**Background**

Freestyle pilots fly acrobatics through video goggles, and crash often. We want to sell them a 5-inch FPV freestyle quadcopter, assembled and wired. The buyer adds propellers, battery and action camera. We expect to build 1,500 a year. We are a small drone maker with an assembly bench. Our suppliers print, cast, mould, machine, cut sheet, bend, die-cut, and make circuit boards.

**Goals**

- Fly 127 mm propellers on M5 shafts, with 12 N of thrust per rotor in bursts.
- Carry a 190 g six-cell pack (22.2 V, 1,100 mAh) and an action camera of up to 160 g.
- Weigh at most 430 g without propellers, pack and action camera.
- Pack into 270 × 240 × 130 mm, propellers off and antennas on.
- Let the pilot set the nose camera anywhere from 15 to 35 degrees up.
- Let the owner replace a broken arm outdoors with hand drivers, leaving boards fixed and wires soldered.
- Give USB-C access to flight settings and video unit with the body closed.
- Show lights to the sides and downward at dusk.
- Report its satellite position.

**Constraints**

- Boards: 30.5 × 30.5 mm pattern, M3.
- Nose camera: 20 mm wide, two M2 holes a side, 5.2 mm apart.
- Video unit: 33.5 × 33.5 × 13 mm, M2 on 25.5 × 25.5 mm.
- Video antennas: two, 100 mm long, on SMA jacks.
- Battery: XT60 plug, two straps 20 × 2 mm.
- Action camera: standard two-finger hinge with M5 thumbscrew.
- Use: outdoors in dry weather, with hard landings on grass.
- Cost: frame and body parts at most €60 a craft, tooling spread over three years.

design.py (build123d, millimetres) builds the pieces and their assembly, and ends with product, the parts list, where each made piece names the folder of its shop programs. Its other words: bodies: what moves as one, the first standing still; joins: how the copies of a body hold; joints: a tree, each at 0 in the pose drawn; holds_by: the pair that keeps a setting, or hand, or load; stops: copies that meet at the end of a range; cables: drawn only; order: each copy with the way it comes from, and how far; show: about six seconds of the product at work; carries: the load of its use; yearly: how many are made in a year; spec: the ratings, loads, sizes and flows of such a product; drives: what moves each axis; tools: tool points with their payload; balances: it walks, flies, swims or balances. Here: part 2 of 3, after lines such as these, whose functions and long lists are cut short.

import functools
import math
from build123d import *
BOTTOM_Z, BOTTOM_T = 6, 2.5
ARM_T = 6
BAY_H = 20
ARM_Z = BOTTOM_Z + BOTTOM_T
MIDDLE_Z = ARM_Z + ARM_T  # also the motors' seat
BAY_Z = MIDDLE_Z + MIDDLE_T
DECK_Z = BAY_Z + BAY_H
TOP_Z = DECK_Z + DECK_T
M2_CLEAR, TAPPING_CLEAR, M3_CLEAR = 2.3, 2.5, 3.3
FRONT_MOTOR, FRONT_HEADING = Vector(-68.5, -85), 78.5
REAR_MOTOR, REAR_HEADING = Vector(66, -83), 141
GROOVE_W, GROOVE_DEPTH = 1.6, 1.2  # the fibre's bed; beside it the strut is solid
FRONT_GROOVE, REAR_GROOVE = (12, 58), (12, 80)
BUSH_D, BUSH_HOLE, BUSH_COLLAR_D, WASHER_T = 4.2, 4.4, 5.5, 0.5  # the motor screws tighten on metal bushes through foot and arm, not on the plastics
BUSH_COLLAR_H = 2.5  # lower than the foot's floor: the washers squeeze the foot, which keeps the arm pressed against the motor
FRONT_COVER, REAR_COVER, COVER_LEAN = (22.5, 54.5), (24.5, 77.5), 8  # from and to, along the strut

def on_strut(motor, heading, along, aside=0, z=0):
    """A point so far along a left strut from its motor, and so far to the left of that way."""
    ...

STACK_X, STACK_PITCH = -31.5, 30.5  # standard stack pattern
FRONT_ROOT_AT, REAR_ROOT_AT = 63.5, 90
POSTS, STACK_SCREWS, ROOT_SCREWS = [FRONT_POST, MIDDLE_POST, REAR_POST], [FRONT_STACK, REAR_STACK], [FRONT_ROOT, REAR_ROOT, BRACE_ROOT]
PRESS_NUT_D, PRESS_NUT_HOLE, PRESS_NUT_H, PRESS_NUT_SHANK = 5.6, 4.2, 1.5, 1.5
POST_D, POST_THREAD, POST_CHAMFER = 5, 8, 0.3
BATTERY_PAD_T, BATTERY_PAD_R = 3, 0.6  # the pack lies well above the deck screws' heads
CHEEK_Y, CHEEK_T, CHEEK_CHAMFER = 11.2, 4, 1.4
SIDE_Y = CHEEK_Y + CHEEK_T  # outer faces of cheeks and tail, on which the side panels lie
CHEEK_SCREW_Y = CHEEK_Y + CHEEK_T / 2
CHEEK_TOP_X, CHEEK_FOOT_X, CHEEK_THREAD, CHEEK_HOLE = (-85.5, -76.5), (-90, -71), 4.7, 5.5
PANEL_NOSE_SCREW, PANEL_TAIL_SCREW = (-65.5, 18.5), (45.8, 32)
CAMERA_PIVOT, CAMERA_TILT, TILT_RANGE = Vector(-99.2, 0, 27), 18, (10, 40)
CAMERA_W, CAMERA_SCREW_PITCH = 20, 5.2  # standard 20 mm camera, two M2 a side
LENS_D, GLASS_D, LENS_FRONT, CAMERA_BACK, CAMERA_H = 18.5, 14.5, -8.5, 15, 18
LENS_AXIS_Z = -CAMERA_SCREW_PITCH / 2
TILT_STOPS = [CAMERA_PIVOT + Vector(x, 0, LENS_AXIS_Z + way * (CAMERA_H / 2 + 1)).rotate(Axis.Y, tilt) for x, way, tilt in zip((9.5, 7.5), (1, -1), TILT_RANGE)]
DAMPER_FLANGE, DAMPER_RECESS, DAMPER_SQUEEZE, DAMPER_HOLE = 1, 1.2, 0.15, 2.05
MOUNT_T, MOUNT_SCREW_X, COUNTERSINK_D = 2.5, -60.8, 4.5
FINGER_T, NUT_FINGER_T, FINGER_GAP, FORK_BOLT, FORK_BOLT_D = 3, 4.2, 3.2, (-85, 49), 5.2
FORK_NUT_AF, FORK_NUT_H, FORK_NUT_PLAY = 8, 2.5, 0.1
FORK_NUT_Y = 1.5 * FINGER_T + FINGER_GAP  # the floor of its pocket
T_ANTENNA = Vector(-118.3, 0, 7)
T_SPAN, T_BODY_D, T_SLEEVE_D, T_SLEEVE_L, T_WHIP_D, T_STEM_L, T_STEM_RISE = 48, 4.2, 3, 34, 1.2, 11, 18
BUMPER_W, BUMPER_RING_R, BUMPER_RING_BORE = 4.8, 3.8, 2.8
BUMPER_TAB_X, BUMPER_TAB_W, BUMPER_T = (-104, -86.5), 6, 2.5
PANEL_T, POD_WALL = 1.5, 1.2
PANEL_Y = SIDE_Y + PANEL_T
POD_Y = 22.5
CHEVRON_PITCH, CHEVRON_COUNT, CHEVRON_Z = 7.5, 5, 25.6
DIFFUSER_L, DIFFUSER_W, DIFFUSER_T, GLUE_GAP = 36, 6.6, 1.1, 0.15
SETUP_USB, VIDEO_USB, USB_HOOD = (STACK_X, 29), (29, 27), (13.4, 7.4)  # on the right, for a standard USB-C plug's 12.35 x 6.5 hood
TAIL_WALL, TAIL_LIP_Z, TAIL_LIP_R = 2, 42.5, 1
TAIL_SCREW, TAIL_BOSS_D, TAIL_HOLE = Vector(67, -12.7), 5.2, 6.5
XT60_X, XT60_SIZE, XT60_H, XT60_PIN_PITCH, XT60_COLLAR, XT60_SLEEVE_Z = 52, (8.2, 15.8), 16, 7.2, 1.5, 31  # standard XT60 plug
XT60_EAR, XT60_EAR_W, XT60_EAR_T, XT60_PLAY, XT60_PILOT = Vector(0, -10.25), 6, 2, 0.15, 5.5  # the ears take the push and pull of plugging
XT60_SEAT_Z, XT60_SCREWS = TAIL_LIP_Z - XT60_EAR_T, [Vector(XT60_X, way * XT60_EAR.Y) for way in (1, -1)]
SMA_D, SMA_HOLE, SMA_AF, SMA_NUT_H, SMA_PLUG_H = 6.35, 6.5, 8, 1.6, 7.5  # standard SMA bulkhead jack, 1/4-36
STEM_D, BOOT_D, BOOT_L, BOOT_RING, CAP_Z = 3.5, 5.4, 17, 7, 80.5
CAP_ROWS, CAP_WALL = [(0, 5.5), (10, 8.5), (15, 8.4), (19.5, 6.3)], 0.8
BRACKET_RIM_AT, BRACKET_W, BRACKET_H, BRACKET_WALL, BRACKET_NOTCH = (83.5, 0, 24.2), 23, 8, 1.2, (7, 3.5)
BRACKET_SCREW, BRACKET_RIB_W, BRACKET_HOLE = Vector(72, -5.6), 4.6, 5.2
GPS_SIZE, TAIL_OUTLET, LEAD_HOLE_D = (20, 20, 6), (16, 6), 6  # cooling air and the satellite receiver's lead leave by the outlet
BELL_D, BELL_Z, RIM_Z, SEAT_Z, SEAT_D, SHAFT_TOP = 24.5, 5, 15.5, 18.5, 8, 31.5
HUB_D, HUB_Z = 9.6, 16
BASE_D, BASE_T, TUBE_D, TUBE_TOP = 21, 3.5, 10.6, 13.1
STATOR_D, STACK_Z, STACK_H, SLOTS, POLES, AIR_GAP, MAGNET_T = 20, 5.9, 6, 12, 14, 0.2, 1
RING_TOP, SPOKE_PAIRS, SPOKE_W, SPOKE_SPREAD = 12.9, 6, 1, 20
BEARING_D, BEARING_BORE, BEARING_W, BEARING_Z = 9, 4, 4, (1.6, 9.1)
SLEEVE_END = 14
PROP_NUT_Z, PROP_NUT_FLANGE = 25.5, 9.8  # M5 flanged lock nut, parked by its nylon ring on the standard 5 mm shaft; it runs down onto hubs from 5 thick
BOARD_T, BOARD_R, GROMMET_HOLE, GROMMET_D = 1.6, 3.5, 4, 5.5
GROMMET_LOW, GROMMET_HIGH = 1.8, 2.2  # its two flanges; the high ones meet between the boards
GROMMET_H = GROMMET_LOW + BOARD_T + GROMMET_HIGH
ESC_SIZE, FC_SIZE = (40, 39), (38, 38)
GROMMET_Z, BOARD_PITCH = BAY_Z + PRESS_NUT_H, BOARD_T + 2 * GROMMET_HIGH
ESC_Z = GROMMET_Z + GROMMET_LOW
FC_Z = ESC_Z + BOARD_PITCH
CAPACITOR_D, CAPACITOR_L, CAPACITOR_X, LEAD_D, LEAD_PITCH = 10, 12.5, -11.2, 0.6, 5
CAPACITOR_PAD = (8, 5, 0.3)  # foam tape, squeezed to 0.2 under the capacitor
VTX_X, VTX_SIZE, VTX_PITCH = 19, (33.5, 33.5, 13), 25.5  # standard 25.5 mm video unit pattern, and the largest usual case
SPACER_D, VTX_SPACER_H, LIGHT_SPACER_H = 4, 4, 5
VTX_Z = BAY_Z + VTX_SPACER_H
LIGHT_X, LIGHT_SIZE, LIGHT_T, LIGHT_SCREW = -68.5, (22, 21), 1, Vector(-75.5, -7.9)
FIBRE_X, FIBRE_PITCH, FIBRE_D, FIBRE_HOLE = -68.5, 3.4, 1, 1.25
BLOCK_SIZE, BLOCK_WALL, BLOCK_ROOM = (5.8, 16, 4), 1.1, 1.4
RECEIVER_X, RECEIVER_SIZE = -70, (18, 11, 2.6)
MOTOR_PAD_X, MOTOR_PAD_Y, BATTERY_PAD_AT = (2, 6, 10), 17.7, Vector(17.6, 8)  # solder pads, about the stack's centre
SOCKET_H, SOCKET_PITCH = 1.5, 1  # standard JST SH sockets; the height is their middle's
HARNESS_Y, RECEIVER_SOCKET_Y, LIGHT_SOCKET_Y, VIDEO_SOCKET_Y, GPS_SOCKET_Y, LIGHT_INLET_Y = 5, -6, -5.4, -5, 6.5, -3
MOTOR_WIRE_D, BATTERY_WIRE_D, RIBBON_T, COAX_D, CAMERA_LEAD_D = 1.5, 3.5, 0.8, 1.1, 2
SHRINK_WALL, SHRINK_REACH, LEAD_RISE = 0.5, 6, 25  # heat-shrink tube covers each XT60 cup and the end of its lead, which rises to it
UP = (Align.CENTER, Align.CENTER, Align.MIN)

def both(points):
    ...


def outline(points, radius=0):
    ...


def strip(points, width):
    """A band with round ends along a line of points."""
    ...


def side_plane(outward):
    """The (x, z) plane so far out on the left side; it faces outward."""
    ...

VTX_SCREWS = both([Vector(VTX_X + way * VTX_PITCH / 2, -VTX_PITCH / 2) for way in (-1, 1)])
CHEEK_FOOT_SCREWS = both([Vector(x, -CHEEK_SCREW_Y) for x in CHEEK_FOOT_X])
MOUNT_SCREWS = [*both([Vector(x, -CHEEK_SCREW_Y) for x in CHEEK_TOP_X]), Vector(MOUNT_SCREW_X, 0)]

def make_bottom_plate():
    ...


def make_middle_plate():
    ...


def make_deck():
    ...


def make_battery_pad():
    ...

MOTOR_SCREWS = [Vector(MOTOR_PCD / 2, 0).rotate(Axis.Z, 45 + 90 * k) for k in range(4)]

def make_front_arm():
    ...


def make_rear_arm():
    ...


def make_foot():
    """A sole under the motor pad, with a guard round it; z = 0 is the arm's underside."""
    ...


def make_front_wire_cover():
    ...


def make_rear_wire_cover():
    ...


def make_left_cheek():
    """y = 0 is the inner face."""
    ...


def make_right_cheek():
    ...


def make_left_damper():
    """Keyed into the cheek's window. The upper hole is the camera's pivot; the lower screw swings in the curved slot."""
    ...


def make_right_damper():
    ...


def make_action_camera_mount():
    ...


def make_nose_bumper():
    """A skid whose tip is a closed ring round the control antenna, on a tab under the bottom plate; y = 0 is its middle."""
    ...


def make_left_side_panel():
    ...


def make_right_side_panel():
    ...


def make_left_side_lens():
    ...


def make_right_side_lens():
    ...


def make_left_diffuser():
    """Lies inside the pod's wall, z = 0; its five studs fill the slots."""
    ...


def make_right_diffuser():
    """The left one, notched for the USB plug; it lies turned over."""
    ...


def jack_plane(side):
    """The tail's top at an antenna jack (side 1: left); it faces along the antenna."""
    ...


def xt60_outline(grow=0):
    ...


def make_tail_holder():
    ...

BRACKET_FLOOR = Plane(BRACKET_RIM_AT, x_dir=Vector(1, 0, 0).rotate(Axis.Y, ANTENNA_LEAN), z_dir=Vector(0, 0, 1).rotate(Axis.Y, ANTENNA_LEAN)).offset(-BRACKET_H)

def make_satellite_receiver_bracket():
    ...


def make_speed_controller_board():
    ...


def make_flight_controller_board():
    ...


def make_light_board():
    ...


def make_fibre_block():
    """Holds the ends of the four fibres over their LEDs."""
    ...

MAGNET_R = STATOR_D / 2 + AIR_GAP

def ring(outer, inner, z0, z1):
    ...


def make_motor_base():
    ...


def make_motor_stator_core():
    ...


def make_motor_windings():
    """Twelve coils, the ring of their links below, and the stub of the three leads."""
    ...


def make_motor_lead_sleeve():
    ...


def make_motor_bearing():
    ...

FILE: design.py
def make_motor_bell():
    """The cap: a rim, a conical hub and six V-shaped pairs of spokes."""
    rim_r, hub_r = BELL_D / 2 - 1.5, HUB_D / 2
    with BuildPart() as bell:
        with BuildSketch(Plane.XZ):
            add(outline([(BEARING_BORE / 2, TUBE_TOP), (2.7, TUBE_TOP), (2.7, TUBE_TOP + 0.6), (hub_r, RIM_Z - 0.8), (rim_r, RIM_Z - 1.5), (rim_r, RING_TOP), (BELL_D / 2, RING_TOP), (BELL_D / 2, RIM_Z - 0.8),
                         (BELL_D / 2 - 0.8, RIM_Z), (hub_r, HUB_Z), (SEAT_D / 2, SEAT_Z), (BEARING_BORE / 2, SEAT_Z)]))
        revolve(axis=Axis.Z)
        with BuildSketch(Plane.XY.offset(RING_TOP)):
            Circle(rim_r - 0.1)
            Circle(hub_r + 0.1, mode=Mode.SUBTRACT)
            for k in range(SPOKE_PAIRS):
                ends = [Vector(r, 0).rotate(Axis.Z, 360 / SPOKE_PAIRS * k + a) for r, a in ((rim_r, -SPOKE_SPREAD), (hub_r + 0.2, 0), (rim_r, SPOKE_SPREAD))]
                add(strip(ends, SPOKE_W), mode=Mode.SUBTRACT)
        extrude(amount=SEAT_Z, mode=Mode.SUBTRACT)
    return bell.part


def make_motor_flux_ring():
    with BuildPart() as flux:
        add(ring(BELL_D, 2 * (MAGNET_R + MAGNET_T), BELL_Z, RING_TOP))
    return flux.part


def make_motor_magnets():
    """Fourteen arcs in their bed of epoxy."""
    with BuildPart() as magnets:
        add(ring(2 * (MAGNET_R + MAGNET_T), 2 * MAGNET_R, STACK_Z - 0.3, STACK_Z + STACK_H + 0.3))
        with PolarLocations(MAGNET_R, POLES):
            Box(2 * MAGNET_T - 0.5, 0.9, 2 * RING_TOP, mode=Mode.SUBTRACT)
    return magnets.part


def make_motor_shaft():
    clip_z = BEARING_Z[0] - 0.6
    with BuildPart() as shaft:
        with BuildSketch(Plane.XZ):
            add(outline([(0.8, 0.2), (2, 0.2), (2, clip_z), (1.6, clip_z), (1.6, BEARING_Z[0]), (2, BEARING_Z[0]), (2, SEAT_Z), (2.5, SEAT_Z), (2.5, SHAFT_TOP - 0.4), (2.1, SHAFT_TOP), (0.8, SHAFT_TOP)]))
        revolve(axis=Axis.Z)
    return shaft.part


def make_motor_circlip():
    with BuildPart() as clip:
        add(ring(5.6, 3.2, BEARING_Z[0] - 0.6, BEARING_Z[0] - 0.05))
        with Locations((2, 0, BEARING_Z[0])):
            Box(4, 2, 2, mode=Mode.SUBTRACT)
    return clip.part


def hexagon(across_flats, z0, z1):
    with BuildPart(mode=Mode.PRIVATE) as prism:
        with BuildSketch(Plane.XY.offset(z0)):
            RegularPolygon(across_flats / 2, 6, major_radius=False)
        extrude(amount=z1 - z0)
    return prism.part


def make_propeller_nut():
    with BuildPart() as nut:
        with BuildSketch(Plane.XZ):
            add(outline([(2.5, 0), (PROP_NUT_FLANGE / 2, 0), (PROP_NUT_FLANGE / 2, 0.7), (3.8, 1.6), (3.8, 5.3), (3.1, 6), (2.5, 6)]))
        revolve(axis=Axis.Z)
        with BuildSketch(Plane.XY.offset(0.5)):
            RegularPolygon(4, 6, major_radius=False)
            Circle(3, mode=Mode.SUBTRACT)
        extrude(amount=3.5)
    return nut.part


# ================================================================ bought: camera, radio and power

CAMERA_HOLES = [Vector(0, -CAMERA_W / 2, 0), Vector(0, -CAMERA_W / 2, -CAMERA_SCREW_PITCH)]


def make_camera():
    """About its pivot, looking along -x."""
    low, high = LENS_AXIS_Z - CAMERA_H / 2, LENS_AXIS_Z + CAMERA_H / 2
    with BuildPart() as camera:
        with BuildSketch(Plane.YZ.offset(LENS_FRONT)):
            with Locations((0, LENS_AXIS_Z)):
                Circle(LENS_D / 2)
        extrude(amount=6 - LENS_FRONT)
        chamfer(camera.faces().sort_by(Axis.X)[0].edges(), 1)
        with BuildSketch(Plane.XZ):
            add(outline([(6, low), (CAMERA_BACK - 4, low), (CAMERA_BACK, low + 4), (CAMERA_BACK, high), (6, high)], 1))
            with Locations((2.5, LENS_AXIS_Z)):
                RectangleRounded(11, 10, 2)
        extrude(amount=CAMERA_W / 2, both=True)
        with Locations(Plane.YZ.offset(LENS_FRONT)):
            with Locations((0, LENS_AXIS_Z)):
                Cylinder(GLASS_D / 2, 2, mode=Mode.SUBTRACT)
        with Locations(*both(CAMERA_HOLES)):
            Cylinder(1, 10, rotation=(90, 0, 0), mode=Mode.SUBTRACT)
    return camera.part


def make_camera_lens():
    with BuildPart() as glass:
        with BuildSketch(Plane.XY.offset(LENS_AXIS_Z)):
            with BuildLine():
                Polyline((LENS_FRONT + 0.3, GLASS_D / 2), (LENS_FRONT + 1, GLASS_D / 2), (LENS_FRONT + 1, 0), (LENS_FRONT - 0.8, 0))
                TangentArc((LENS_FRONT - 0.8, 0), (LENS_FRONT + 0.3, GLASS_D / 2), tangent=(0, 1))
            make_face()
        revolve(axis=Axis((0, 0, LENS_AXIS_Z), (1, 0, 0)))
    return glass.part


def make_video_unit():
    length, width, height = VTX_SIZE
    with BuildPart() as unit:
        with BuildSketch():
            RectangleRounded(length, width, 1.5)
        extrude(amount=height)
        with Locations((0, 0, height)):
            with GridLocations(0, 2.6, 1, 11):
                Box(length, 1.3, 3, mode=Mode.SUBTRACT)  # cooling fins
        with BuildSketch(side_plane(-width / 2)):
            with Locations((VIDEO_USB[0] - VTX_X, VIDEO_USB[1] - VTX_Z)):
                SlotOverall(8.4, 2.6, rotation=90)  # standard USB-C socket
        extrude(amount=6.5, mode=Mode.SUBTRACT)
        with GridLocations(VTX_PITCH, VTX_PITCH, 2, 2):
            Cylinder(1, 9, mode=Mode.SUBTRACT)
    return unit.part


def module(size, radius):
    with BuildPart(mode=Mode.PRIVATE) as case:
        with BuildSketch():
            RectangleRounded(size[0], size[1], radius)
        extrude(amount=size[2])
    return case.part


def make_control_receiver():
    with BuildPart() as receiver:
        add(module(RECEIVER_SIZE, 1))
        fillet(receiver.faces().sort_by(Axis.Z)[-1].edges(), 0.6)
    return receiver.part


def make_satellite_receiver():
    with BuildPart() as receiver:
        add(module((*GPS_SIZE[:2], 2.5), 0.8))
        add(module((18, 18, GPS_SIZE[2]), 2))  # ceramic patch antenna
    return receiver.part


def make_control_antenna():
    with BuildPart() as antenna:
        for d, length in ((T_BODY_D, 2 * CHEEK_SCREW_Y - BUMPER_W - 0.4), (T_SLEEVE_D, T_SLEEVE_L), (T_WHIP_D, T_SPAN)):
            Cylinder(d / 2, length, rotation=(90, 0, 0))
        Cylinder(1.2, T_STEM_L, rotation=(0, 90 - T_STEM_RISE, 0), align=UP)
    return antenna.part


JACK_TAIL = TAIL_WALL + 4.5


def make_antenna_jack():
    """z = 0 is the tail's outer face."""
    with BuildPart() as jack:
        add(hexagon(SMA_AF, -TAIL_WALL - 1.6, -TAIL_WALL))
        with Locations((0, 0, -TAIL_WALL)):
            Cylinder(SMA_D / 2, TAIL_WALL + 7.5, align=UP)
        with Locations((0, 0, -JACK_TAIL)):
            Cylinder(1.3, 3, align=UP)
    return jack.part


def make_jack_nut():
    with BuildPart() as nut:
        add(hexagon(SMA_AF, 0, SMA_NUT_H))
        Hole(SMA_D / 2)
    return nut.part


PLUG_Z = 3.5


def make_antenna_plug():
    with BuildPart() as plug:
        add(hexagon(SMA_AF, PLUG_Z + 2.5, PLUG_Z + SMA_PLUG_H))
        with Locations((0, 0, PLUG_Z)):
            Cylinder(SMA_AF / 2 - 0.2, 2.5, align=UP)
            Cylinder(SMA_D / 2, 4, align=UP, mode=Mode.SUBTRACT)
    return plug.part


def make_antenna_stem():
    z = PLUG_Z + SMA_PLUG_H
    with BuildPart() as stem:
        with BuildSketch(Plane.XZ):
            add(outline([(0, z), (BOOT_D / 2, z), (BOOT_D / 2, z + 8), (BOOT_D / 2 - 0.5, z + 10), (BOOT_D / 2 - 0.7, z + BOOT_L), (STEM_D / 2, z + BOOT_L + 1), (STEM_D / 2, CAP_Z + 7), (0, CAP_Z + 7)]))
        revolve(axis=Axis.Z)
        with Locations((0, 0, z + BOOT_RING)):
            Torus(BOOT_D / 2 - 0.2, 0.5)
    return stem.part


def make_antenna_element():
    with BuildPart() as element:
        with Locations((0, 0, CAP_Z + 7)):
            Cylinder(1.2, 6, align=UP)
        with Locations((0, 0, CAP_Z + 7), (0, 0, CAP_Z + 13)):
            Cylinder(5.2, 0.8, align=UP)
        with Locations((0, 0, CAP_Z + 7.4)):
            with PolarLocations(4.3, 4):
                Cylinder(0.5, 6, align=UP)
    return element.part


def make_antenna_cap():
    with BuildPart() as cap:
        for wall, mode in ((0, Mode.ADD), (CAP_WALL, Mode.SUBTRACT)):
            for z, r in CAP_ROWS:
                with BuildSketch(Plane.XY.offset(CAP_Z + min(max(z, wall), CAP_ROWS[-1][0] - wall))):
                    RegularPolygon(r - wall, 8, rotation=22.5)
            loft(ruled=True, mode=mode)
        with Locations((0, 0, CAP_Z)):
            Cylinder(STEM_D / 2, 4, mode=Mode.SUBTRACT)
    return cap.part


XT60_CUP, XT60_CUP_D = 5, 4.2
LEAD_ENTRY = Plane((0, 0, -XT60_H - XT60_CUP / 2), z_dir=Vector(-1, 0, 0).rotate(Axis.Y, -LEAD_RISE))


def make_battery_plug():
    """z = 0 is its mouth."""
    with BuildPart() as plug:
        extrude(xt60_outline(), amount=XT60_H, dir=(0, 0, -1))
        with BuildSketch():
            SlotCenterToCenter(-2 * XT60_EAR.Y, XT60_EAR_W, rotation=90)
            with Locations(*both([XT60_EAR])):
                Circle(TAPPING_CLEAR / 2, mode=Mode.SUBTRACT)
        extrude(amount=-XT60_EAR_T)
        extrude(xt60_outline(-0.8), amount=8, dir=(0, 0, -1), mode=Mode.SUBTRACT)
        with GridLocations(0, XT60_PIN_PITCH, 1, 2):
            with Locations((0, 0, -XT60_H)):
                Cylinder(1.75, XT60_H - 1, align=UP, mode=Mode.SUBTRACT)
    return plug.part


def make_battery_plug_pin():
    with BuildPart() as pin:
        with Locations((0, 0, -XT60_H - XT60_CUP)):
            Cylinder(XT60_CUP_D / 2, XT60_CUP, align=UP)
            Cylinder(1.75, XT60_H + XT60_CUP - 1.5, align=UP)
        chamfer(pin.faces().sort_by(Axis.Z)[-1].edges(), 0.5)
    return pin.part


def make_terminal_sleeve():
    """Heat-shrink tube as it sits on an XT60 cup and its lead; z = 0 is the plug's mouth."""
    with BuildPart() as sleeve:
        for wall, mode in ((SHRINK_WALL, Mode.ADD), (0, Mode.SUBTRACT)):
            with Locations((0, 0, -XT60_H - XT60_CUP - wall)):
                Cylinder(XT60_CUP_D / 2 + wall, XT60_CUP + wall, align=UP, mode=mode)
            with Locations(LEAD_ENTRY):
                Cylinder(BATTERY_WIRE_D / 2 + wall, SHRINK_REACH, align=UP, mode=mode)
    return sleeve.part


def make_capacitor():
    """Along +x from its bung; the leads lie on the speed controller, between its battery pads."""
    with BuildPart() as capacitor:
        Cylinder(CAPACITOR_D / 2, CAPACITOR_L, rotation=(0, 90, 0), align=UP)
        fillet(capacitor.edges().filter_by(GeomType.CIRCLE), 0.6)
        with GridLocations(0, LEAD_PITCH, 1, 2):
            Cylinder(LEAD_D / 2, 4, rotation=(0, -90, 0), align=UP)
    return capacitor.part


def make_grommet():
    with BuildPart() as grommet:
        add(ring(GROMMET_D, 3, 0, GROMMET_H))
        add(ring(GROMMET_D + 1, GROMMET_HOLE, GROMMET_LOW, GROMMET_LOW + BOARD_T), mode=Mode.SUBTRACT)
    return grommet.part


def make_spacer(height):
    with BuildPart() as spacer:
        add(ring(SPACER_D, 2.2, 0, height))
    return spacer.part


def make_foot_sleeve():
    """z = 0 is the arm's underside."""
    with BuildPart() as bush:
        add(ring(BUSH_D, 3.2, 0, ARM_T))
        add(ring(BUSH_COLLAR_D, 3.2, -BUSH_COLLAR_H, 0))
    return bush.part


def make_standoff():
    with BuildPart() as post:
        Cylinder(POST_D / 2, BAY_H, align=UP)
        chamfer(post.edges().filter_by(GeomType.CIRCLE), POST_CHAMFER)
        Hole(2.5 / 2)
        with Locations((0, 0, POST_THREAD / 2), (0, 0, BAY_H - POST_THREAD / 2)):
            Cylinder(3 / 2, POST_THREAD, mode=Mode.SUBTRACT)
    return post.part


def make_capacitor_pad():
    with BuildPart() as pad:
        Box(*CAPACITOR_PAD, align=UP)
    return pad.part


# ================================================================ bought: fasteners

def screw(d, length, head, key=None, point=0.12):
    """The head is its outline (r, z) from the rim to the top; the shank points to -z. Without a key's size it has a cross recess."""
    with BuildPart(mode=Mode.PRIVATE) as part:
        with BuildSketch(Plane.XZ):
            with BuildLine():
                Polyline(head[-1], (0, head[-1][1]), (0, -length), (d / 2 - point * d, -length), (d / 2, point * d - length), (d / 2, head[0][1]), *([head[0]] if head[0][0] > d / 2 else []), head[1])
                ThreePointArc(*head[1:]) if len(head) == 4 else Line(*head[1:])
            make_face()
        revolve(axis=Axis.Z)
        if key:
            add(hexagon(key, head[-1][1] - 0.35 * d, head[-1][1]), mode=Mode.SUBTRACT)
        else:
            with Locations((0, 0, head[-1][1])):
                for turn in (0, 90):
                    Box(d, d / 4, d, rotation=(0, 0, turn), mode=Mode.SUBTRACT)
    return part.part


def make_button_screw(length):  # ISO 7380 M3
    return screw(3, length, [(2.85, 0), (2.85, 0.25), (2.15, 1.1), (1.25, 1.65)], 2)


def make_pan_screw(length):  # ISO 7045 M2
    return screw(2, length, [(2, 0), (2, 0.7), (1.7, 1.25), (1.2, 1.6)])


def make_countersunk_screw(length):  # ISO 10642 M2
    return screw(2, length, [(1, -1.24), (2.24, 0), (1.5, 0)], 1.3)


def make_tapping_screw(length):  # 2.2 mm, pan head
    return screw(2.2, length, [(2.1, 0), (2.1, 0.9), (1.85, 1.45), (1.4, 1.8)], point=0.4)


def make_set_screw(length):  # ISO 4026 M2
    with BuildPart() as grub:
        with Locations((0, 0, -length)):
            Cylinder(1, length, align=UP)
        chamfer(grub.edges().filter_by(GeomType.CIRCLE), 0.24)
        add(hexagon(0.9, -0.8, 0), mode=Mode.SUBTRACT)
    return grub.part


def make_nut(d, across_flats, height):
    with BuildPart() as nut:
        add(hexagon(across_flats, 0, height))
        Hole(d / 2)
    return nut.part


def make_press_nut():
    with BuildPart() as nut:
        add(ring(PRESS_NUT_D, 3, 0, PRESS_NUT_H))
        add(ring(PRESS_NUT_HOLE + 0.08, 3, -PRESS_NUT_SHANK, 0))  # its knurl, 4.7 over the crests, cuts into the laminate
    return nut.part


def make_washer(outer, bore, thickness):  # ISO 7089
    with BuildPart() as washer:
        add(ring(outer, bore, 0, thickness))
    return washer.part


# ================================================================ places

ROTORS = {"front left": (FRONT_MOTOR, FRONT_HEADING, 1), "front right": (FRONT_MOTOR, FRONT_HEADING, -1), "rear left": (REAR_MOTOR, REAR_HEADING, 1), "rear right": (REAR_MOTOR, REAR_HEADING, -1)}
MOTORS = [Pos(motor.X, side * motor.Y, MIDDLE_Z) * Rot(0, 0, side * heading) for motor, heading, side in ROTORS.values()]
OVER = Rot(180, 0, 0)
CAMERA = Pos(CAMERA_PIVOT) * Rot(0, CAMERA_TILT, 0)
CAMERA_SEATS = [CAMERA * Pos(0, -side * (SIDE_Y - DAMPER_RECESS), hole.Z) * Rot(side * 90, 0, 0) for side in (1, -1) for hole in CAMERA_HOLES]
JACKS = [Location(jack_plane(side)) for side in (1, -1)]
LIGHT_Z = BAY_Z + LIGHT_SPACER_H
MOTOR_SEATS = [place * Pos(hole.X, hole.Y, -ARM_T) for place in MOTORS for hole in MOTOR_SCREWS]
XT60_PINS = [Pos(XT60_X, way * XT60_PIN_PITCH / 2, TAIL_LIP_Z) for way in (-1, 1)]


def at(points, z):
    return [Pos(p.X, p.Y, z) for p in points]


def sides(point, outward):
    return [Pos(point[0], -side * outward, point[1]) * Rot(side * 90, 0, 0) for side in (1, -1)]


DIFFUSERS = sides((STACK_X, CHEVRON_Z), POD_Y - POD_WALL)

if __name__ == "__main__":
    front_arm, rear_arm, foot, standoff, battery_pad = make_front_arm(), make_rear_arm(), make_foot(), make_standoff(), make_battery_pad()
    front_cover, rear_cover, bumper = make_front_wire_cover(), make_rear_wire_cover(), make_nose_bumper()
    base, core, windings, sleeve, bearing = make_motor_base(), make_motor_stator_core(), make_motor_windings(), make_motor_lead_sleeve(), make_motor_bearing()
    bell, flux_ring, magnets, shaft, circlip, propeller_nut = make_motor_bell(), make_motor_flux_ring(), make_motor_magnets(), make_motor_shaft(), make_motor_circlip(), make_propeller_nut()
    jack, jack_nut, plug, stem, element, cap = make_antenna_jack(), make_jack_nut(), make_antenna_plug(), make_antenna_stem(), make_antenna_element(), make_antenna_cap()
    grommet, press_nut, pin, terminal_sleeve = make_grommet(), make_press_nut(), make_battery_plug_pin(), make_terminal_sleeve()
    video_spacer, light_spacer, m2_washer, m3_washer = make_spacer(VTX_SPACER_H), make_spacer(LIGHT_SPACER_H), make_washer(5, 2.2, 0.3), make_washer(7, 3.2, WASHER_T)
    foot_sleeve, tilt_stop = make_foot_sleeve(), make_set_screw(8)
    m3 = {length: make_button_screw(length) for length in (8, 12, 16, 25)}
    m2 = {length: make_pan_screw(length) for length in (5, 6, 8, 10)}
    countersunk, tapping, m3_nut, m2_nut = make_countersunk_screw(8), make_tapping_screw(6.5), make_nut(3, 5.5, 1.5), make_nut(2, 4, 1.6)
    assembly = Compound(children=[
        Pos(0, 0, BOTTOM_Z) * make_bottom_plate(),  # Bottom plate-1
        Pos(0, 0, MIDDLE_Z) * make_middle_plate(),  # Middle plate-1
        Pos(0, 0, DECK_Z) * make_deck(),  # Deck-1
        *[Pos(0, 0, ARM_Z + ARM_T / 2) * turn * Pos(FRONT_MOTOR) * front_arm for turn in (Rot(0, 0, 0), OVER)],  # Front arm
        *[Pos(0, 0, ARM_Z + ARM_T / 2) * turn * Pos(REAR_MOTOR) * rear_arm for turn in (Rot(0, 0, 0), OVER)],  # Rear arm
        *[place * Pos(0, 0, -ARM_T) * foot for place in MOTORS],  # Foot
        *[place * Pos(sum(FRONT_COVER) / 2, 0, 0) * front_cover for place in MOTORS[:2]],  # Front wire cover
        *[place * Pos(sum(REAR_COVER) / 2, 0, 0) * rear_cover for place in MOTORS[2:]],  # Rear wire cover
        *[place * standoff for place in at(both(POSTS), BAY_Z)],  # Standoff
        Pos(0, 0, TOP_Z) * battery_pad,  # Battery pad-1
        Pos(0, 0, TOP_Z + BATTERY_PAD_T) * OVER * battery_pad,  # Battery pad-2
        Pos(0, -CHEEK_Y, 0) * make_left_cheek(),  # Left cheek-1
        Pos(0, CHEEK_Y, 0) * make_right_cheek(),  # Right cheek-1
        Pos(0, -CHEEK_Y, 0) * make_left_damper(),  # Left camera damper-1
        Pos(0, CHEEK_Y, 0) * make_right_damper(),  # Right camera damper-1
        Pos(0, 0, TOP_Z) * make_action_camera_mount(),  # Action camera mount-1
        *[Pos(0, way * CHEEK_SCREW_Y, 0) * bumper for way in (-1, 1)],  # Nose bumper
        Pos(0, 0, 0) * make_left_side_panel(),  # Left side panel-1
        Pos(0, 0, 0) * make_right_side_panel(),  # Right side panel-1
        Pos(0, 0, 0) * make_left_side_lens(),  # Left side lens-1
        Pos(0, 0, 0) * make_right_side_lens(),  # Right side lens-1
        DIFFUSERS[0] * make_left_diffuser(),  # Left diffuser-1
        DIFFUSERS[1] * make_right_diffuser(),  # Right diffuser-1
        Pos(0, 0, 0) * make_tail_holder(),  # Tail holder-1
        Location(BRACKET_FLOOR) * make_satellite_receiver_bracket(),  # Satellite receiver bracket-1
        Pos(STACK_X, 0, ESC_Z) * make_speed_controller_board(),  # Speed controller board-1
        Pos(STACK_X, 0, FC_Z) * make_flight_controller_board(),  # Flight controller board-1
        Pos(LIGHT_X, 0, LIGHT_Z) * make_light_board(),  # Light board-1
        Pos(FIBRE_X, 0, LIGHT_Z + LIGHT_T) * make_fibre_block(),  # Fibre block-1
        *[place * base for place in MOTORS],  # Motor base
        *[place * core for place in MOTORS],  # Motor stator core
        *[place * windings for place in MOTORS],  # Motor windings
        *[place * sleeve for place in MOTORS],  # Motor lead sleeve
        *[place * Pos(0, 0, z) * bearing for place in MOTORS for z in BEARING_Z],  # Motor bearing
        *[place * bell for place in MOTORS],  # Motor bell
        *[place * flux_ring for place in MOTORS],  # Motor flux ring
        *[place * magnets for place in MOTORS],  # Motor magnets
        *[place * shaft for place in MOTORS],  # Motor shaft
        *[place * circlip for place in MOTORS],  # Motor circlip
        *[place * Pos(0, 0, PROP_NUT_Z) * propeller_nut for place in MOTORS],  # Propeller lock nut
        CAMERA * make_camera(),  # Camera-1
        CAMERA * make_camera_lens(),  # Camera lens-1
        Pos(VTX_X, 0, VTX_Z) * make_video_unit(),  # Video unit-1
        Pos(RECEIVER_X, 0, MIDDLE_Z) * OVER * make_control_receiver(),  # Control receiver-1
        Pos(T_ANTENNA) * make_control_antenna(),  # Control antenna-1
        Location(BRACKET_FLOOR.offset(BRACKET_WALL)) * make_satellite_receiver(),  # Satellite receiver-1
        *[place * jack for place in JACKS],  # Antenna jack
        *[place * jack_nut for place in JACKS],  # Jack nut
        *[place * plug for place in JACKS],  # Antenna plug
        *[place * stem for place in JACKS],  # Antenna stem
        *[place * element for place in JACKS],  # Antenna element
        *[place * cap for place in JACKS],  # Antenna cap
        Pos(XT60_X, 0, TAIL_LIP_Z) * make_battery_plug(),  # Battery plug-1
        *[place * pin for place in XT60_PINS],  # Battery plug pin
        *[place * terminal_sleeve for place in XT60_PINS],  # Terminal sleeve
        Pos(CAPACITOR_X, 0, ESC_Z + BOARD_T + LEAD_D / 2) * make_capacitor(),  # Capacitor-1
        Pos(CAPACITOR_X + CAPACITOR_L / 2, 0, BAY_Z) * make_capacitor_pad(),  # Capacitor pad-1
        *[place * foot_sleeve for place in MOTOR_SEATS],  # Foot sleeve
        *[place * Pos(0, 0, -BUSH_COLLAR_H - WASHER_T) * m3_washer for place in MOTOR_SEATS],  # Motor washer
        *[place * turn * grommet for z, turn in ((GROMMET_Z, Rot(0, 0, 0)), (GROMMET_Z + 2 * GROMMET_H, OVER)) for place in at(both(STACK_SCREWS), z)],  # Stack grommet
        *[place * video_spacer for place in at(VTX_SCREWS, BAY_Z)],  # Video unit spacer
        *[place * light_spacer for place in at(both([LIGHT_SCREW]), BAY_Z)],  # Spacer
        *[place * press_nut for place in at(both(STACK_SCREWS + ROOT_SCREWS), BAY_Z)],  # Press nut
        *[place * OVER * m3[25] for place in at(both(STACK_SCREWS), BOTTOM_Z)],  # Stack screw, thread lock
        *[place * m3_nut for place in at(both(STACK_SCREWS), GROMMET_Z + 2 * GROMMET_H)],  # Stack nut, thread lock
        *[place * OVER * m3[12] for place in at(both(ROOT_SCREWS), BOTTOM_Z)],  # Root screw, thread lock
        *[place * OVER * m3[16] for place in at(both(POSTS), BOTTOM_Z)],  # Standoff screw, thread lock
        *[place * m3[8] for place in at(both(POSTS), TOP_Z)],  # Deck screw, thread lock
        *[place * Pos(0, 0, -BUSH_COLLAR_H - WASHER_T) * OVER * m3[12] for place in MOTOR_SEATS],  # Motor screw, thread lock
        *[place * OVER * m2[10] for place in at(VTX_SCREWS + both([LIGHT_SCREW]), MIDDLE_Z)],  # Spacer screw, thread lock
        *[place * m2_nut for place in at(both([LIGHT_SCREW]), LIGHT_Z + LIGHT_T) + at(MOUNT_SCREWS[-1:], DECK_Z - 1.6)],  # Small nut, thread lock
        *[place * OVER * m2[8] for place in at(CHEEK_FOOT_SCREWS[:2], BOTTOM_Z - BUMPER_T)],  # Bumper screw, thread lock
        *[place * OVER * m2[6] for place in at(CHEEK_FOOT_SCREWS[2:], BOTTOM_Z)],  # Cheek screw, thread lock
        *[place * m2[5] for place in sides(PANEL_NOSE_SCREW, PANEL_Y)],  # Panel screw, nylon patch
        *[place * countersunk for place in at(MOUNT_SCREWS, TOP_Z + MOUNT_T)],  # Mount screw, thread lock
        sides(FORK_BOLT, FORK_NUT_Y)[0] * make_nut(5, FORK_NUT_AF, FORK_NUT_H),  # Fork nut-1
        *[Pos(p.X, SIDE_Y, p.Z) * Rot(-90, 0, 0) * tilt_stop for p in TILT_STOPS],  # Tilt stop, thread lock
        *[place * m2_washer for place in CAMERA_SEATS],  # Camera washer
        *[place * Pos(0, 0, 0.3) * m2[8] for place in CAMERA_SEATS],  # Camera screw, thread lock
        *[place * tapping for place in [p * OVER for p in at(both([TAIL_SCREW, BRACKET_SCREW]), MIDDLE_Z)] + sides(PANEL_TAIL_SCREW, PANEL_Y)],  # Tapping screw
        *[place * tapping for place in at(XT60_SCREWS, TAIL_LIP_Z)],  # Plug screw
    ])

# ================================================================ product

def made(material, finish, **more):
    return {"material": material, "finish": finish, **more}


def bought(name, material, finish, grams, **more):
    return {"bought": name, "material": material, "finish": finish, "grams": grams, **more}


def thread(male, d, pitch, start, end):
    return {"male": male, "d": d, "pitch": pitch, "from": list(start), "to": list(end)}


def cheek_side_holes(side):
    return [PANEL_NOSE_SCREW, *[(p.X, p.Z) for p in TILT_STOPS if side < 0]]


def cheek_threads(side):
    y = -side * CHEEK_T / 2
    in_edges = [thread(False, 2, 0.4, (x, y, z), (x, y, z + way * CHEEK_THREAD)) for xs, z, way in ((CHEEK_TOP_X, DECK_Z, -1), (CHEEK_FOOT_X, ARM_Z, 1)) for x in xs]
    return in_edges + [thread(False, 2, 0.4, (x, 2 * y, z), (x, 0, z)) for x, z in cheek_side_holes(side)]


def copies(name, count):
    return [f"{name}-{k + 1}" for k in range(count)]


CARBON, BLACK, SOFT_BLACK = made("phenolic laminate", "#303032 plastic"), "#242426 plastic", "#2e2e30 plastic"
MADE = {
    "Bottom plate": CARBON,
    "Middle plate": CARBON,
    "Deck": CARBON,
    "Front arm": made("PA6-GF30", SOFT_BLACK),
    "Rear arm": made("PA6-GF30", SOFT_BLACK),
    "Foot": made("TPU", "#e9e9e6 plastic"),
    "Front wire cover": made("PA6", SOFT_BLACK),
    "Rear wire cover": made("PA6", SOFT_BLACK),
    "Battery pad": made("rubber EPDM", "#38383a rubber"),
    "Left cheek": made("aluminium 7075-T6", "black anodised", threads=cheek_threads(1)),
    "Right cheek": made("aluminium 7075-T6", "black anodised", threads=cheek_threads(-1)),
    "Left camera damper": made("silicone", "black rubber"),
    "Right camera damper": made("silicone", "black rubber"),
    "Action camera mount": made("PA6-GF30", "#3a3938 plastic"),
    "Nose bumper": made("TPU", SOFT_BLACK),
    "Left side panel": made("PC-ABS", BLACK),
    "Right side panel": made("PC-ABS", BLACK),
    "Left side lens": made("PC", "#c9cacd plastic"),
    "Right side lens": made("PC", "#c9cacd plastic"),
    "Left diffuser": made("PC", "white plastic"),
    "Right diffuser": made("PC", "white plastic"),
    "Tail holder": made("PA6", "#3a3a3c plastic"),
    "Satellite receiver bracket": made("PA6", "black plastic"),
    "Speed controller board": made("FR4", "black plastic"),
    "Flight controller board": made("FR4", "black plastic"),
    "Light board": made("FR4", "black plastic"),
    "Fibre block": made("PC-ABS", BLACK),
}

MOTOR = "brushless outrunner motor 2006, 1950 KV, 25.2 V 26 A, magnets N42SH, shaft M5"
ANTENNA = "5.8 GHz circular video antenna, 100 mm, SMA plug"
SMA_JACK = "SMA bulkhead jack with nut and U.FL pigtail"
NOSE_CAMERA = "digital FPV camera, 20 mm, with coaxial lead"
XT60 = "XT60 panel plug, male, two ears with holes 20.5 apart, 60 A lasting, 180 A peak"
SMA_PITCH = 25.4 / 36
BOUGHT = {
    "Motor base": bought(MOTOR, "aluminium 7075", "black anodised", 2.2, threads=[thread(False, 3, 0.5, hole, hole + Vector(0, 0, BASE_T)) for hole in MOTOR_SCREWS]),
    "Motor stator core": bought(MOTOR, "electrical steel", "dark grey paint", 6.3),
    "Motor windings": bought(MOTOR, "copper", "copper", 3.4),
    "Motor lead sleeve": bought(MOTOR, "rubber", "black rubber", 0.1),
    "Motor bearing": bought(MOTOR, "bearing steel", "steel", 0.9),
    "Motor bell": bought(MOTOR, "aluminium 7075", "#6a7074 paint", 1.6),
    "Motor flux ring": bought(MOTOR, "steel", "#2c2e30 paint", 4.7),
    "Motor magnets": bought(MOTOR, "neodymium", "nickel", 2.8),
    "Motor shaft": bought(MOTOR, "titanium", "#5a5b5e paint", 1.7, threads=[thread(True, 5, 0.8, (0, 0, SEAT_Z + 5), (0, 0, SHAFT_TOP))]),
    "Motor circlip": bought(MOTOR, "spring steel", "blackened steel", 0.05),
    "Propeller lock nut": bought("flanged nylon-insert lock nut M5", "aluminium 7075", "black anodised", 0.6, threads=[thread(False, 5, 0.8, (0, 0, 0), (0, 0, 6))]),
    "Camera": bought(NOSE_CAMERA, "aluminium", "#2a2a2e paint", 7.8, threads=[thread(False, 2, 0.4, hole, hole - Vector(0, hole.Y / 2, 0)) for hole in both(CAMERA_HOLES)]),
    "Camera lens": bought(NOSE_CAMERA, "glass", "#77707e plastic", 0.5),
    "Video unit": bought("digital video transmitter 5.8 GHz, 7.4 to 26.4 V, 8 W", "aluminium", "light grey paint", 24, threads=[thread(False, 2, 0.4, (p.X - VTX_X, p.Y, 0), (p.X - VTX_X, p.Y, 4.5)) for p in VTX_SCREWS]),
    "Control receiver": bought("2.4 GHz control receiver, 5 V 0.1 A, sleeved", "FR4", "black plastic", 0.8),
    "Control antenna": bought("2.4 GHz T antenna with U.FL lead", "PVC", "#2c2c2e plastic", 1.2),
    "Satellite receiver": bought("GNSS receiver with patch antenna, 5 V 0.05 A", "FR4", "#4a4038 plastic", 5),
    "Antenna jack": bought(SMA_JACK, "brass", "gold", 2, threads=[thread(True, SMA_D, SMA_PITCH, (0, 0, -TAIL_WALL), (0, 0, 7.5))]),
    "Jack nut": bought("SMA panel nut 1/4-36", "brass", "gold", 0.3, threads=[thread(False, SMA_D, SMA_PITCH, (0, 0, 0), (0, 0, SMA_NUT_H))]),
    "Antenna plug": bought(ANTENNA, "brass", "gold", 2.4, threads=[thread(False, SMA_D, SMA_PITCH, (0, 0, PLUG_Z), (0, 0, PLUG_Z + 4))]),
    "Antenna stem": bought(ANTENNA, "PVC", "black plastic", 2.8),

    "Antenna element": bought(ANTENNA, "brass", "brass", 0.6),
    "Antenna cap": bought(ANTENNA, "PC", "clear", 1),
    "Battery plug": bought(XT60, "PA6", "#2a2a2c plastic", 1.5),
    "Battery plug pin": bought(XT60, "brass", "gold", 1.1),
    "Capacitor": bought("low-ESR electrolytic capacitor 470 uF 35 V, 10 x 12.5", "aluminium", "black plastic", 1.6),
    "Capacitor pad": bought("double-sided foam tape 8 x 5 x 0.3", "foam", "black rubber", 0.01),
    "Terminal sleeve": bought("adhesive-lined heat-shrink tube 6 mm, 3 to 1, 125 C", "rubber", "black rubber", 0.1),
    "Standoff": bought("round standoff M3 x 20, female both ends, outside 5", "aluminium 6061-T6", "black anodised", 0.7, threads=[thread(False, 3, 0.5, (0, 0, z), (0, 0, z + way * POST_THREAD)) for z, way in ((0, 1), (BAY_H, -1))]),
    "Foot sleeve": bought("headed compression limiter M3, bore 3.2, 4.2 x 6, head 5.5 x 2.5", "aluminium 7075", "black anodised", 0.2),
    "Stack grommet": bought("flight controller damping grommet M3, 4 mm hole", "silicone", "#3060c0 rubber", 0.09),
    "Video unit spacer": bought("round spacer M2 x 4, bore 2.2, outside 4, aluminium", "aluminium", "black anodised", 0.1),
    "Spacer": bought("round spacer M2 x 5, bore 2.2, outside 4, nylon", "PA6", "black plastic", 0.05),
    "Press nut": bought("knurled broaching nut M3 for laminates, hole 4.2", "steel", "blackened steel", 0.3, threads=[thread(False, 3, 0.5, (0, 0, -PRESS_NUT_SHANK), (0, 0, PRESS_NUT_H))]),
    "Stack screw, thread lock": {"bought": "ISO7380 M3x25", "finish": "blackened steel"},
    "Stack nut, thread lock": {"bought": "ISO4035 M3"},
    "Root screw, thread lock": {"bought": "ISO7380 M3x12", "finish": "blackened steel"},
    "Standoff screw, thread lock": {"bought": "ISO7380 M3x16", "finish": "blackened steel"},
    "Deck screw, thread lock": {"bought": "ISO7380 M3x8", "finish": "chrome"},
    "Motor screw, thread lock": {"bought": "ISO7380 M3x12", "finish": "blackened steel"},
    "Motor washer": {"bought": "ISO7089 M3", "finish": "blackened steel"},
    "Spacer screw, thread lock": {"bought": "ISO7045 M2x10", "finish": "blackened steel"},
    "Small nut, thread lock": {"bought": "ISO4032 M2"},
    "Bumper screw, thread lock": {"bought": "ISO7045 M2x8", "finish": "blackened steel"},
    "Cheek screw, thread lock": {"bought": "ISO7045 M2x6", "finish": "blackened steel"},
    "Panel screw, nylon patch": {"bought": "ISO7045 M2x5", "finish": "chrome"},  # bought with a dry patch: liquid lock would crack the PC-ABS panel
    "Mount screw, thread lock": {"bought": "ISO10642 M2x8", "finish": "#6b6662 paint"},
    "Fork nut": {"bought": "ISO4035 M5", "finish": "blackened steel"},
    "Tilt stop, thread lock": {"bought": "ISO4026 M2x8", "finish": "blackened steel"},
    "Camera washer": {"bought": "ISO7089 M2", "finish": "#2fa8a4 paint"},
    "Camera screw, thread lock": {"bought": "ISO7045 M2x8", "finish": "#2fa8a4 paint"},
    "Tapping screw": {"bought": "TAPPING 2.2x6.5", "finish": "blackened steel"},
    "Plug screw": {"bought": "TAPPING 2.2x6.5", "finish": "chrome"},
}

STATOR_PARTS, ROTOR_PARTS = ["Motor base", "Motor stator core", "Motor windings", "Motor lead sleeve"], ["Motor bell", "Motor flux ring", "Motor magnets", "Motor shaft", "Motor circlip"]


def cable(d, finish, *stations, side=1, start="frame"):
    """Stations are (point, direction) on the left side; side -1 gives the right one."""
    flip = lambda v: [Vector(v).X, side * Vector(v).Y, Vector(v).Z]
    return {"d": d, "finish": finish, "through": [[start if k == 0 else "frame", flip(point), flip(Vector(way).normalized())] for k, (point, way) in enumerate(stations)]}


def outward(motor, heading, along, aside, z, dive=0):
    """A station on a strut, heading for its motor."""
    return on_strut(motor, heading, along, aside, z), Vector(-1, 0, -dive).rotate(Axis.Z, heading)


FRONT_STRUT, REAR_STRUT = (FRONT_MOTOR, FRONT_HEADING), (REAR_MOTOR, REAR_HEADING)
LANE_Z = MIDDLE_Z + 1.1


def motor_wires(side):
    pad_z, hop_z = ESC_Z - MOTOR_WIRE_D / 2, BAY_Z + 3.4
    for pad_x, lane in zip(MOTOR_PAD_X, (-1, 0, 1)):
        aside = lane * (MOTOR_WIRE_D + 0.05)
        along_strut = lambda strut, cover, aside: [outward(*strut, cover[1] - 1.5, aside, LANE_Z + 0.1, 0.13), outward(*strut, cover[1] - 12, aside, LANE_Z),
                                                   outward(*strut, cover[0], aside, LANE_Z), outward(*strut, SLEEVE_END, aside, LANE_Z + 0.2)]
        yield cable(MOTOR_WIRE_D, "black rubber", ((STACK_X - pad_x, -MOTOR_PAD_Y, pad_z), (-0.8 - 0.1 * lane, -1, 0)), (on_strut(*FRONT_STRUT, FRONT_ROOT_AT - 1.6 + 1.2 * lane, 0.7 * aside - 5, pad_z), (-0.9, -0.7, -0.15)),
                    *along_strut(FRONT_STRUT, FRONT_COVER, aside), side=side)
        yield cable(MOTOR_WIRE_D, "black rubber", ((STACK_X + pad_x, -MOTOR_PAD_Y, pad_z), (1, -0.6, 0.1)), outward(*REAR_STRUT, REAR_ROOT_AT, 0.6 - aside, hop_z),
                    *along_strut(REAR_STRUT, REAR_COVER, -aside), side=side)


def fibres(side):
    """Soft side-glow fibres, cemented into their block; each dives into its groove under the motor wires."""
    start_z, groove_z = LIGHT_Z + LIGHT_T + BLOCK_ROOM, MIDDLE_Z - GROOVE_DEPTH + FIBRE_D / 2 + 0.1
    behind_y, behind_z = POD_WALL + DIFFUSER_T + FIBRE_D / 2 + 0.05 - POD_Y, CHEVRON_Z - 1.2
    lit = lambda lane: [((FIBRE_X, -lane * FIBRE_PITCH, z), (0, 0, 1)) for z in (start_z, start_z + BLOCK_SIZE[2] - 1)]
    into_groove = lambda strut, cover, groove: [outward(*strut, cover[1] + 2, 0, MIDDLE_Z + 0.9, 0.6), outward(*strut, cover[1] - 4, 0, groove_z), outward(*strut, groove[0] + 1, 0, groove_z)]
    yield cable(FIBRE_D, "clear", *lit(1.5), ((-65.8, -9.4, 31.6), (0.55, -0.85, 0)), ((-58.2, -17.2, 25.5), (0.5, -0.3, -0.8)), ((-54.9, -19.6, 20.3), (0.1, -0.8, -0.55)),
                outward(*FRONT_STRUT, FRONT_ROOT_AT - 2.5, 0.4, BAY_Z + 2.3, 0.4), *into_groove(FRONT_STRUT, FRONT_COVER, FRONT_GROOVE), side=side)
    yield cable(FIBRE_D, "clear", *lit(0.5), ((-63.6, -6.4, 32.5), (0.6, -0.8, 0)), ((-56.8, -17.6, 28.3), (0.7, -0.55, -0.45)), ((-48, behind_y, behind_z), AFT), ((-19, behind_y, behind_z), AFT),
                ((-10.5, -19.4, 20.1), (1, -0.1, -0.4)), outward(*REAR_STRUT, REAR_ROOT_AT - 0.5, -3.6, BAY_Z + 2, 0.1), *into_groove(REAR_STRUT, REAR_COVER, REAR_GROOVE), side=side)


def ribbon(colours, *stations):
    """A lead's cores side by side, at the pitch of its sockets."""
    return [cable(RIBBON_T, f"{colour} plastic", *[(Vector(point) + Vector(0, (k - (len(colours) - 1) / 2) * SOCKET_PITCH), way) for point, way in stations]) for k, colour in enumerate(colours)]


AFT, FORE = (1, 0, 0), (-1, 0, 0)
SERIAL_CORES = ["red", "black", "white", "yellow"]
FC_FRONT, FC_REAR, FC_SOCKET_Z = STACK_X - FC_SIZE[0] / 2, STACK_X + FC_SIZE[0] / 2, FC_Z + BOARD_T + SOCKET_H
VTX_FRONT, VTX_REAR = VTX_X - VTX_SIZE[0] / 2, VTX_X + VTX_SIZE[0] / 2
PAD_LEAD_Z, LEAD_Z = ESC_Z + BOARD_T + BATTERY_WIRE_D / 2, (BAY_Z + VTX_Z) / 2  # the battery leads lie on top of their pads, and dive under the video unit
lead_entry = Plane(XT60_PINS[0] * Location(LEAD_ENTRY))
camera_back, camera_way = CAMERA * Pos(CAMERA_BACK - 0.5, 0, LENS_AXIS_Z + CAMERA_H / 2 - 0.5), Vector(AFT).rotate(Axis.Y, CAMERA_TILT - 52)

# Rails. The six-cell pack (22.2 V, 25.2 V full, 56 A at the drives' rated torque, 106 A at their peak) plugs into the XT60; two 14 AWG leads feed the speed controller and its capacitor.
#   Speed controller: a 0.2 milliohm shunt and its amplifier read the pack's current (20 mV an ampere); 10 V 0.1 A for the gate drivers, and from that 3.3 V 0.04 A for the four controllers.
#   Each bridge feeds one motor (14 A rated, 26 A peak) by three PTFE-covered 20 AWG wires, reads its back-EMF and brakes it. Its switches are of 1.8 milliohm: all four bridges
#   lose 4 W in them at the rated current and 15 W at the peak, hot. The propellers' wash cools them, through the pods' inlets and wire notches and the windows of the plates.
#   Harness, 8 ways: pack voltage (0.7 A), ground, the current signal and four DShot lines between the two boards.
#   Flight controller: 10 V 1.5 A for the video unit; 5 V 1.2 A, of which 0.8 is used; 4.5 V through a diode each from the 5 V or from USB, and from that 3.3 V 0.15 A.
#   Gyroscope, barometer and log memory are on the board. It counts the charge drawn, and cuts the throttle back above the peak current; the motors sound the finder's beep.
#   Video unit: 10 V 0.8 A and a serial port, by five cores in a 6-way plug; it feeds the camera by the coaxial lead, and the antennas by two pigtails.
#   Control receiver (4.5 V 0.1 A) and satellite receiver (4.5 V 0.05 A): a serial port each, by 4-way leads. Light board: 5 V 0.5 A and one data line.
#   Stop: the radio's arming switch, or loss of its signal, stops all four bridges. There is no fuse, switch or guard against reverse polarity; the keyed XT60 isolates.
# The thin leads end in keyed JST SH and U.FL plugs, which are not drawn
CABLES = [
    *[wire for side in (1, -1) for wire in motor_wires(side)],
    *[cable(BATTERY_WIRE_D, finish, ((STACK_X + BATTERY_PAD_AT.X, -BATTERY_PAD_AT.Y, PAD_LEAD_Z), AFT), ((-5, -7.4, (PAD_LEAD_Z + LEAD_Z) / 2), (1, 0.13, -0.6)), ((VTX_FRONT + 2, -6, LEAD_Z), (1, 0.16, 0)),
            ((VTX_REAR - 8, -XT60_PIN_PITCH / 2, LEAD_Z), AFT), ((VTX_REAR + 2, -XT60_PIN_PITCH / 2, LEAD_Z), AFT), *[(lead_entry.offset(reach).origin, -lead_entry.z_dir) for reach in (SHRINK_REACH, XT60_CUP_D / 2)], side=side)
      for side, finish in ((1, "red rubber"), (-1, "black rubber"))],
    *ribbon(["white"] * 4 + ["yellow", "red"] + ["black"] * 2, ((STACK_X - ESC_SIZE[0] / 2, HARNESS_Y, FC_SOCKET_Z - BOARD_PITCH), FORE), ((FC_FRONT - 4.1, HARNESS_Y, FC_SOCKET_Z - BOARD_PITCH / 2), (0, 0, 1)),
            ((FC_FRONT - 1.2, HARNESS_Y, FC_SOCKET_Z), AFT), ((FC_FRONT, HARNESS_Y, FC_SOCKET_Z), AFT)),
    *ribbon(SERIAL_CORES, ((RECEIVER_X + RECEIVER_SIZE[0] / 2, -1, MIDDLE_Z - RECEIVER_SIZE[2] / 2), AFT), ((-56, -2, BAY_Z + 2), (0.1, -0.2, 1)), ((FC_FRONT, RECEIVER_SOCKET_Y, FC_Z - SOCKET_H), AFT)),
    *ribbon(["yellow", "black", "red"], ((LIGHT_X + LIGHT_SIZE[0] / 2, LIGHT_INLET_Y, LIGHT_Z + LIGHT_T + SOCKET_H), AFT), ((FC_FRONT, LIGHT_SOCKET_Y, FC_SOCKET_Z), AFT)),
    *ribbon([*SERIAL_CORES, "brown"], *[((x, VIDEO_SOCKET_Y - SOCKET_PITCH / 2, FC_SOCKET_Z), AFT) for x in (FC_REAR, VTX_FRONT)]),
    *ribbon(SERIAL_CORES, ((FC_REAR, GPS_SOCKET_Y, FC_SOCKET_Z), AFT), ((-4.5, 8.2, 25.5), (0.6, 0.1, -1)), ((VTX_FRONT, 8.7, VTX_Z - 0.6), AFT), ((VTX_REAR - 4, 8.4, VTX_Z - 0.6), AFT), ((44, 7.2, 17.2), AFT), ((58, 4, 17.2), (1, -0.5, 0)),
          ((67, 0, 17.6), AFT), ((73, 0, 17.6), AFT), (BRACKET_FLOOR.from_local_coords((-3, 0, BRACKET_WALL)), BRACKET_FLOOR.z_dir)),
    cable(CAMERA_LEAD_D, "black rubber", (camera_back.position, camera_way), ((-71, 0, 32.5), (1, 0, 0.15)), ((MOUNT_SCREW_X, 2.6, 33), (1, 0.4, 0)),
          ((-43, 8.5, 33), AFT), ((-24, -7.5, 33), AFT), ((VTX_FRONT, 2, 30.5), AFT), start="camera"),  # the S over the stack is slack for the tilt
    cable(COAX_D, "grey plastic", (T_ANTENNA + Vector(T_STEM_L, 0, 0).rotate(Axis.Y, -T_STEM_RISE), Vector(AFT).rotate(Axis.Y, -T_STEM_RISE)), ((-97, 0, ARM_Z + 0.6), AFT), ((-88, 0, ARM_Z + 0.6), AFT),
          ((RECEIVER_X - RECEIVER_SIZE[0] / 2, 0, MIDDLE_Z - RECEIVER_SIZE[2] + 0.7), AFT)),
    *[cable(COAX_D, "grey plastic", (jack_plane(1).offset(-JACK_TAIL).origin, -jack_plane(1).z_dir), ((57, -7.6, 21.4), (-0.8, -0.7, -0.4)), ((XT60_X - 1, -9.5, 21.5), (-1, 0, 0.3)), ((42, -7.2, 26), (-1, 0.3, 0.3)), ((VTX_REAR, -6, 27), FORE), side=side)
      for side in (1, -1)],
    *[fibre for side in (1, -1) for fibre in fibres(side)],
]

UPWARD, DOWNWARD = [0, 0, 1], [0, 0, -1]


def put(names, way=UPWARD, travel=40):
    return {"put": names, "from": list(way), "travel": travel}


LEFT, RIGHT = [0, -1, 0], [0, 1, 0]
SIDES = [("Left", LEFT, 1), ("Right", RIGHT, 2)]
# Wires and fibres are laid before their covers go on, and the leads are soldered or plugged as each board goes in
ORDER = [
    {"group": "middle", "steps": [
        {"put": ["Middle plate-1"]},
        put(copies("Press nut", 10)),
        put(copies("Video unit spacer", 4) + copies("Spacer", 2) + ["Capacitor pad-1"]),
        put(["Video unit-1"]),
        {"group": "light", "steps": [{"put": ["Light board-1"]}, put(["Fibre block-1"])]},
        put(["@light"]),
        put(copies("Spacer screw, thread lock", 6), DOWNWARD),
        put(copies("Small nut, thread lock", 2)),
    ]},
    {"put": ["Bottom plate-1"]},
    put(copies("Front arm", 2)),
    put(copies("Rear arm", 2)),
    put(["@middle"]),
    put(copies("Root screw, thread lock", 6) + copies("Stack screw, thread lock", 4), DOWNWARD),
    put(copies("Standoff screw, thread lock", 6), DOWNWARD),
    put(copies("Standoff", 6)),
    *[put([f"{part}-{k + 1}" for part in STATOR_PARTS + ROTOR_PARTS] + [f"Motor bearing-{2 * k + n}" for n in (1, 2)]) for k in range(4)],
    put(copies("Foot", 4), DOWNWARD),
    put(copies("Foot sleeve", 16), DOWNWARD),
    put(copies("Motor washer", 16), DOWNWARD),
    put(copies("Motor screw, thread lock", 16), DOWNWARD),
    {"group": "tail", "steps": [
        {"put": ["Tail holder-1"]},
        *[step for k, side in ((1, 1), (2, -1)) for step in (put([f"Antenna jack-{k}"], -jack_plane(side).z_dir), put([f"Jack nut-{k}"], jack_plane(side).z_dir))],
        put(["Battery plug-1", *copies("Battery plug pin", 2)]),
        put(copies("Plug screw", 2)),
        put(copies("Terminal sleeve", 2), DOWNWARD),
    ]},
    put(["@tail"]),  # its two leads are fed forward under the video unit, and soldered to the speed controller before the flight controller covers their pads
    put(["Satellite receiver bracket-1"], AFT),
    put(copies("Tapping screw", 4), DOWNWARD),
    put(["Satellite receiver-1"], BRACKET_FLOOR.z_dir),
    *[step for name, board, first in (("speed controller", "Speed controller board-1", 0), ("flight controller", "Flight controller board-1", 4)) for step in (
        {"group": name, "steps": [{"put": [board]}, put(copies("Stack grommet", 8)[first:first + 4], travel=10)]},  # folded into their holes
        put([f"@{name}"]),
        *([] if first else [put(["Capacitor-1"])]))],
    put(copies("Stack nut, thread lock", 4)),
    {"group": "cage", "steps": [
        {"put": ["Camera-1", "Camera lens-1"]},
        *[step for name, way, k in SIDES for step in (
            put([f"{name} camera damper-1"], way),
            put([f"{name} cheek-1"], way),
            *[put([f"Camera {part}-{2 * k - n}"], way) for n in (1, 0) for part in ("washer", "screw, thread lock")])],
        put(copies("Tilt stop, thread lock", 2), RIGHT),
    ]},
    put(["@cage"]),
    put(copies("Cheek screw, thread lock", 2), DOWNWARD),
    {"group": "bumper", "steps": [{"put": ["Control antenna-1"]}, *[put([f"Nose bumper-{k}"], way, 20) for _, way, k in SIDES]]},
    put(["@bumper"], DOWNWARD),
    put(copies("Bumper screw, thread lock", 2), DOWNWARD),
    put(["Control receiver-1"], DOWNWARD),  # plugged outside, and lifted in through its window
    *[step for name, way, k in SIDES for step in (
        {"group": f"{name} side", "steps": [{"put": [f"{name} side panel-1"]}, put([f"{name} side lens-1"], way), put([f"{name} diffuser-1"], [-v for v in way])]},
        put([f"@{name} side"], way, 10),
        put([f"Panel screw, nylon patch-{k}", f"Tapping screw-{4 + k}"], way))],
    put(copies("Front wire cover", 2) + copies("Rear wire cover", 2)),
    {"group": "top", "steps": [{"put": ["Deck-1"]}, put(["Action camera mount-1"]), put(["Fork nut-1"], LEFT), put(["Mount screw, thread lock-5"]), put(["Small nut, thread lock-3"], DOWNWARD), put(copies("Battery pad", 2))]},
    put(["@top"]),
    put(copies("Deck screw, thread lock", 6) + copies("Mount screw, thread lock", 4)),
    *[put([f"Antenna {part}-{k}" for part in ("plug", "stem", "element", "cap")], jack_plane(side).z_dir) for k, side in ((1, 1), (2, -1))],
    put(copies("Propeller lock nut", 4)),
]

TURN = dict(zip(ROTORS, (-1, 1, 1, -1)))  # diagonal pairs turn the same way

product = {
    "name": "5-inch FPV freestyle quadcopter",
    "yearly": 1500,
    "pieces": {**{name: {"folder": name.lower().replace(" ", "_"), **piece} for name, piece in MADE.items()}, **BOUGHT},
    "bodies": {
        "frame": ["Bottom plate-1"],
        **{f"{name} rotor": [f"{part}-{k + 1}" for part in [*ROTOR_PARTS, "Propeller lock nut"]] for k, name in enumerate(ROTORS)},
        "camera": ["Camera-1", "Camera lens-1", *copies("Camera washer", 4), *copies("Camera screw, thread lock", 4)],
    },
    "joints": [
        *[{"name": f"{name} rotor", "type": "hinge", "on": "frame", "moves": f"{name} rotor", "at": list(place.position), "axis": [0, 0, 1]} for name, place in zip(ROTORS, MOTORS)],
        {"name": "camera tilt", "type": "hinge", "on": "frame", "moves": "camera", "at": list(CAMERA_PIVOT), "axis": [0, 1, 0], "range": [a - CAMERA_TILT for a in TILT_RANGE], "holds_by": ["Left camera damper-1", "Camera-1"]},  # the four screws draw both dampers onto the camera
    ],
    "stops": [{"joint": "camera tilt", "at": a - CAMERA_TILT, "between": ["Camera-1", stop]} for a, stop in zip(TILT_RANGE, copies("Tilt stop, thread lock", 2))],
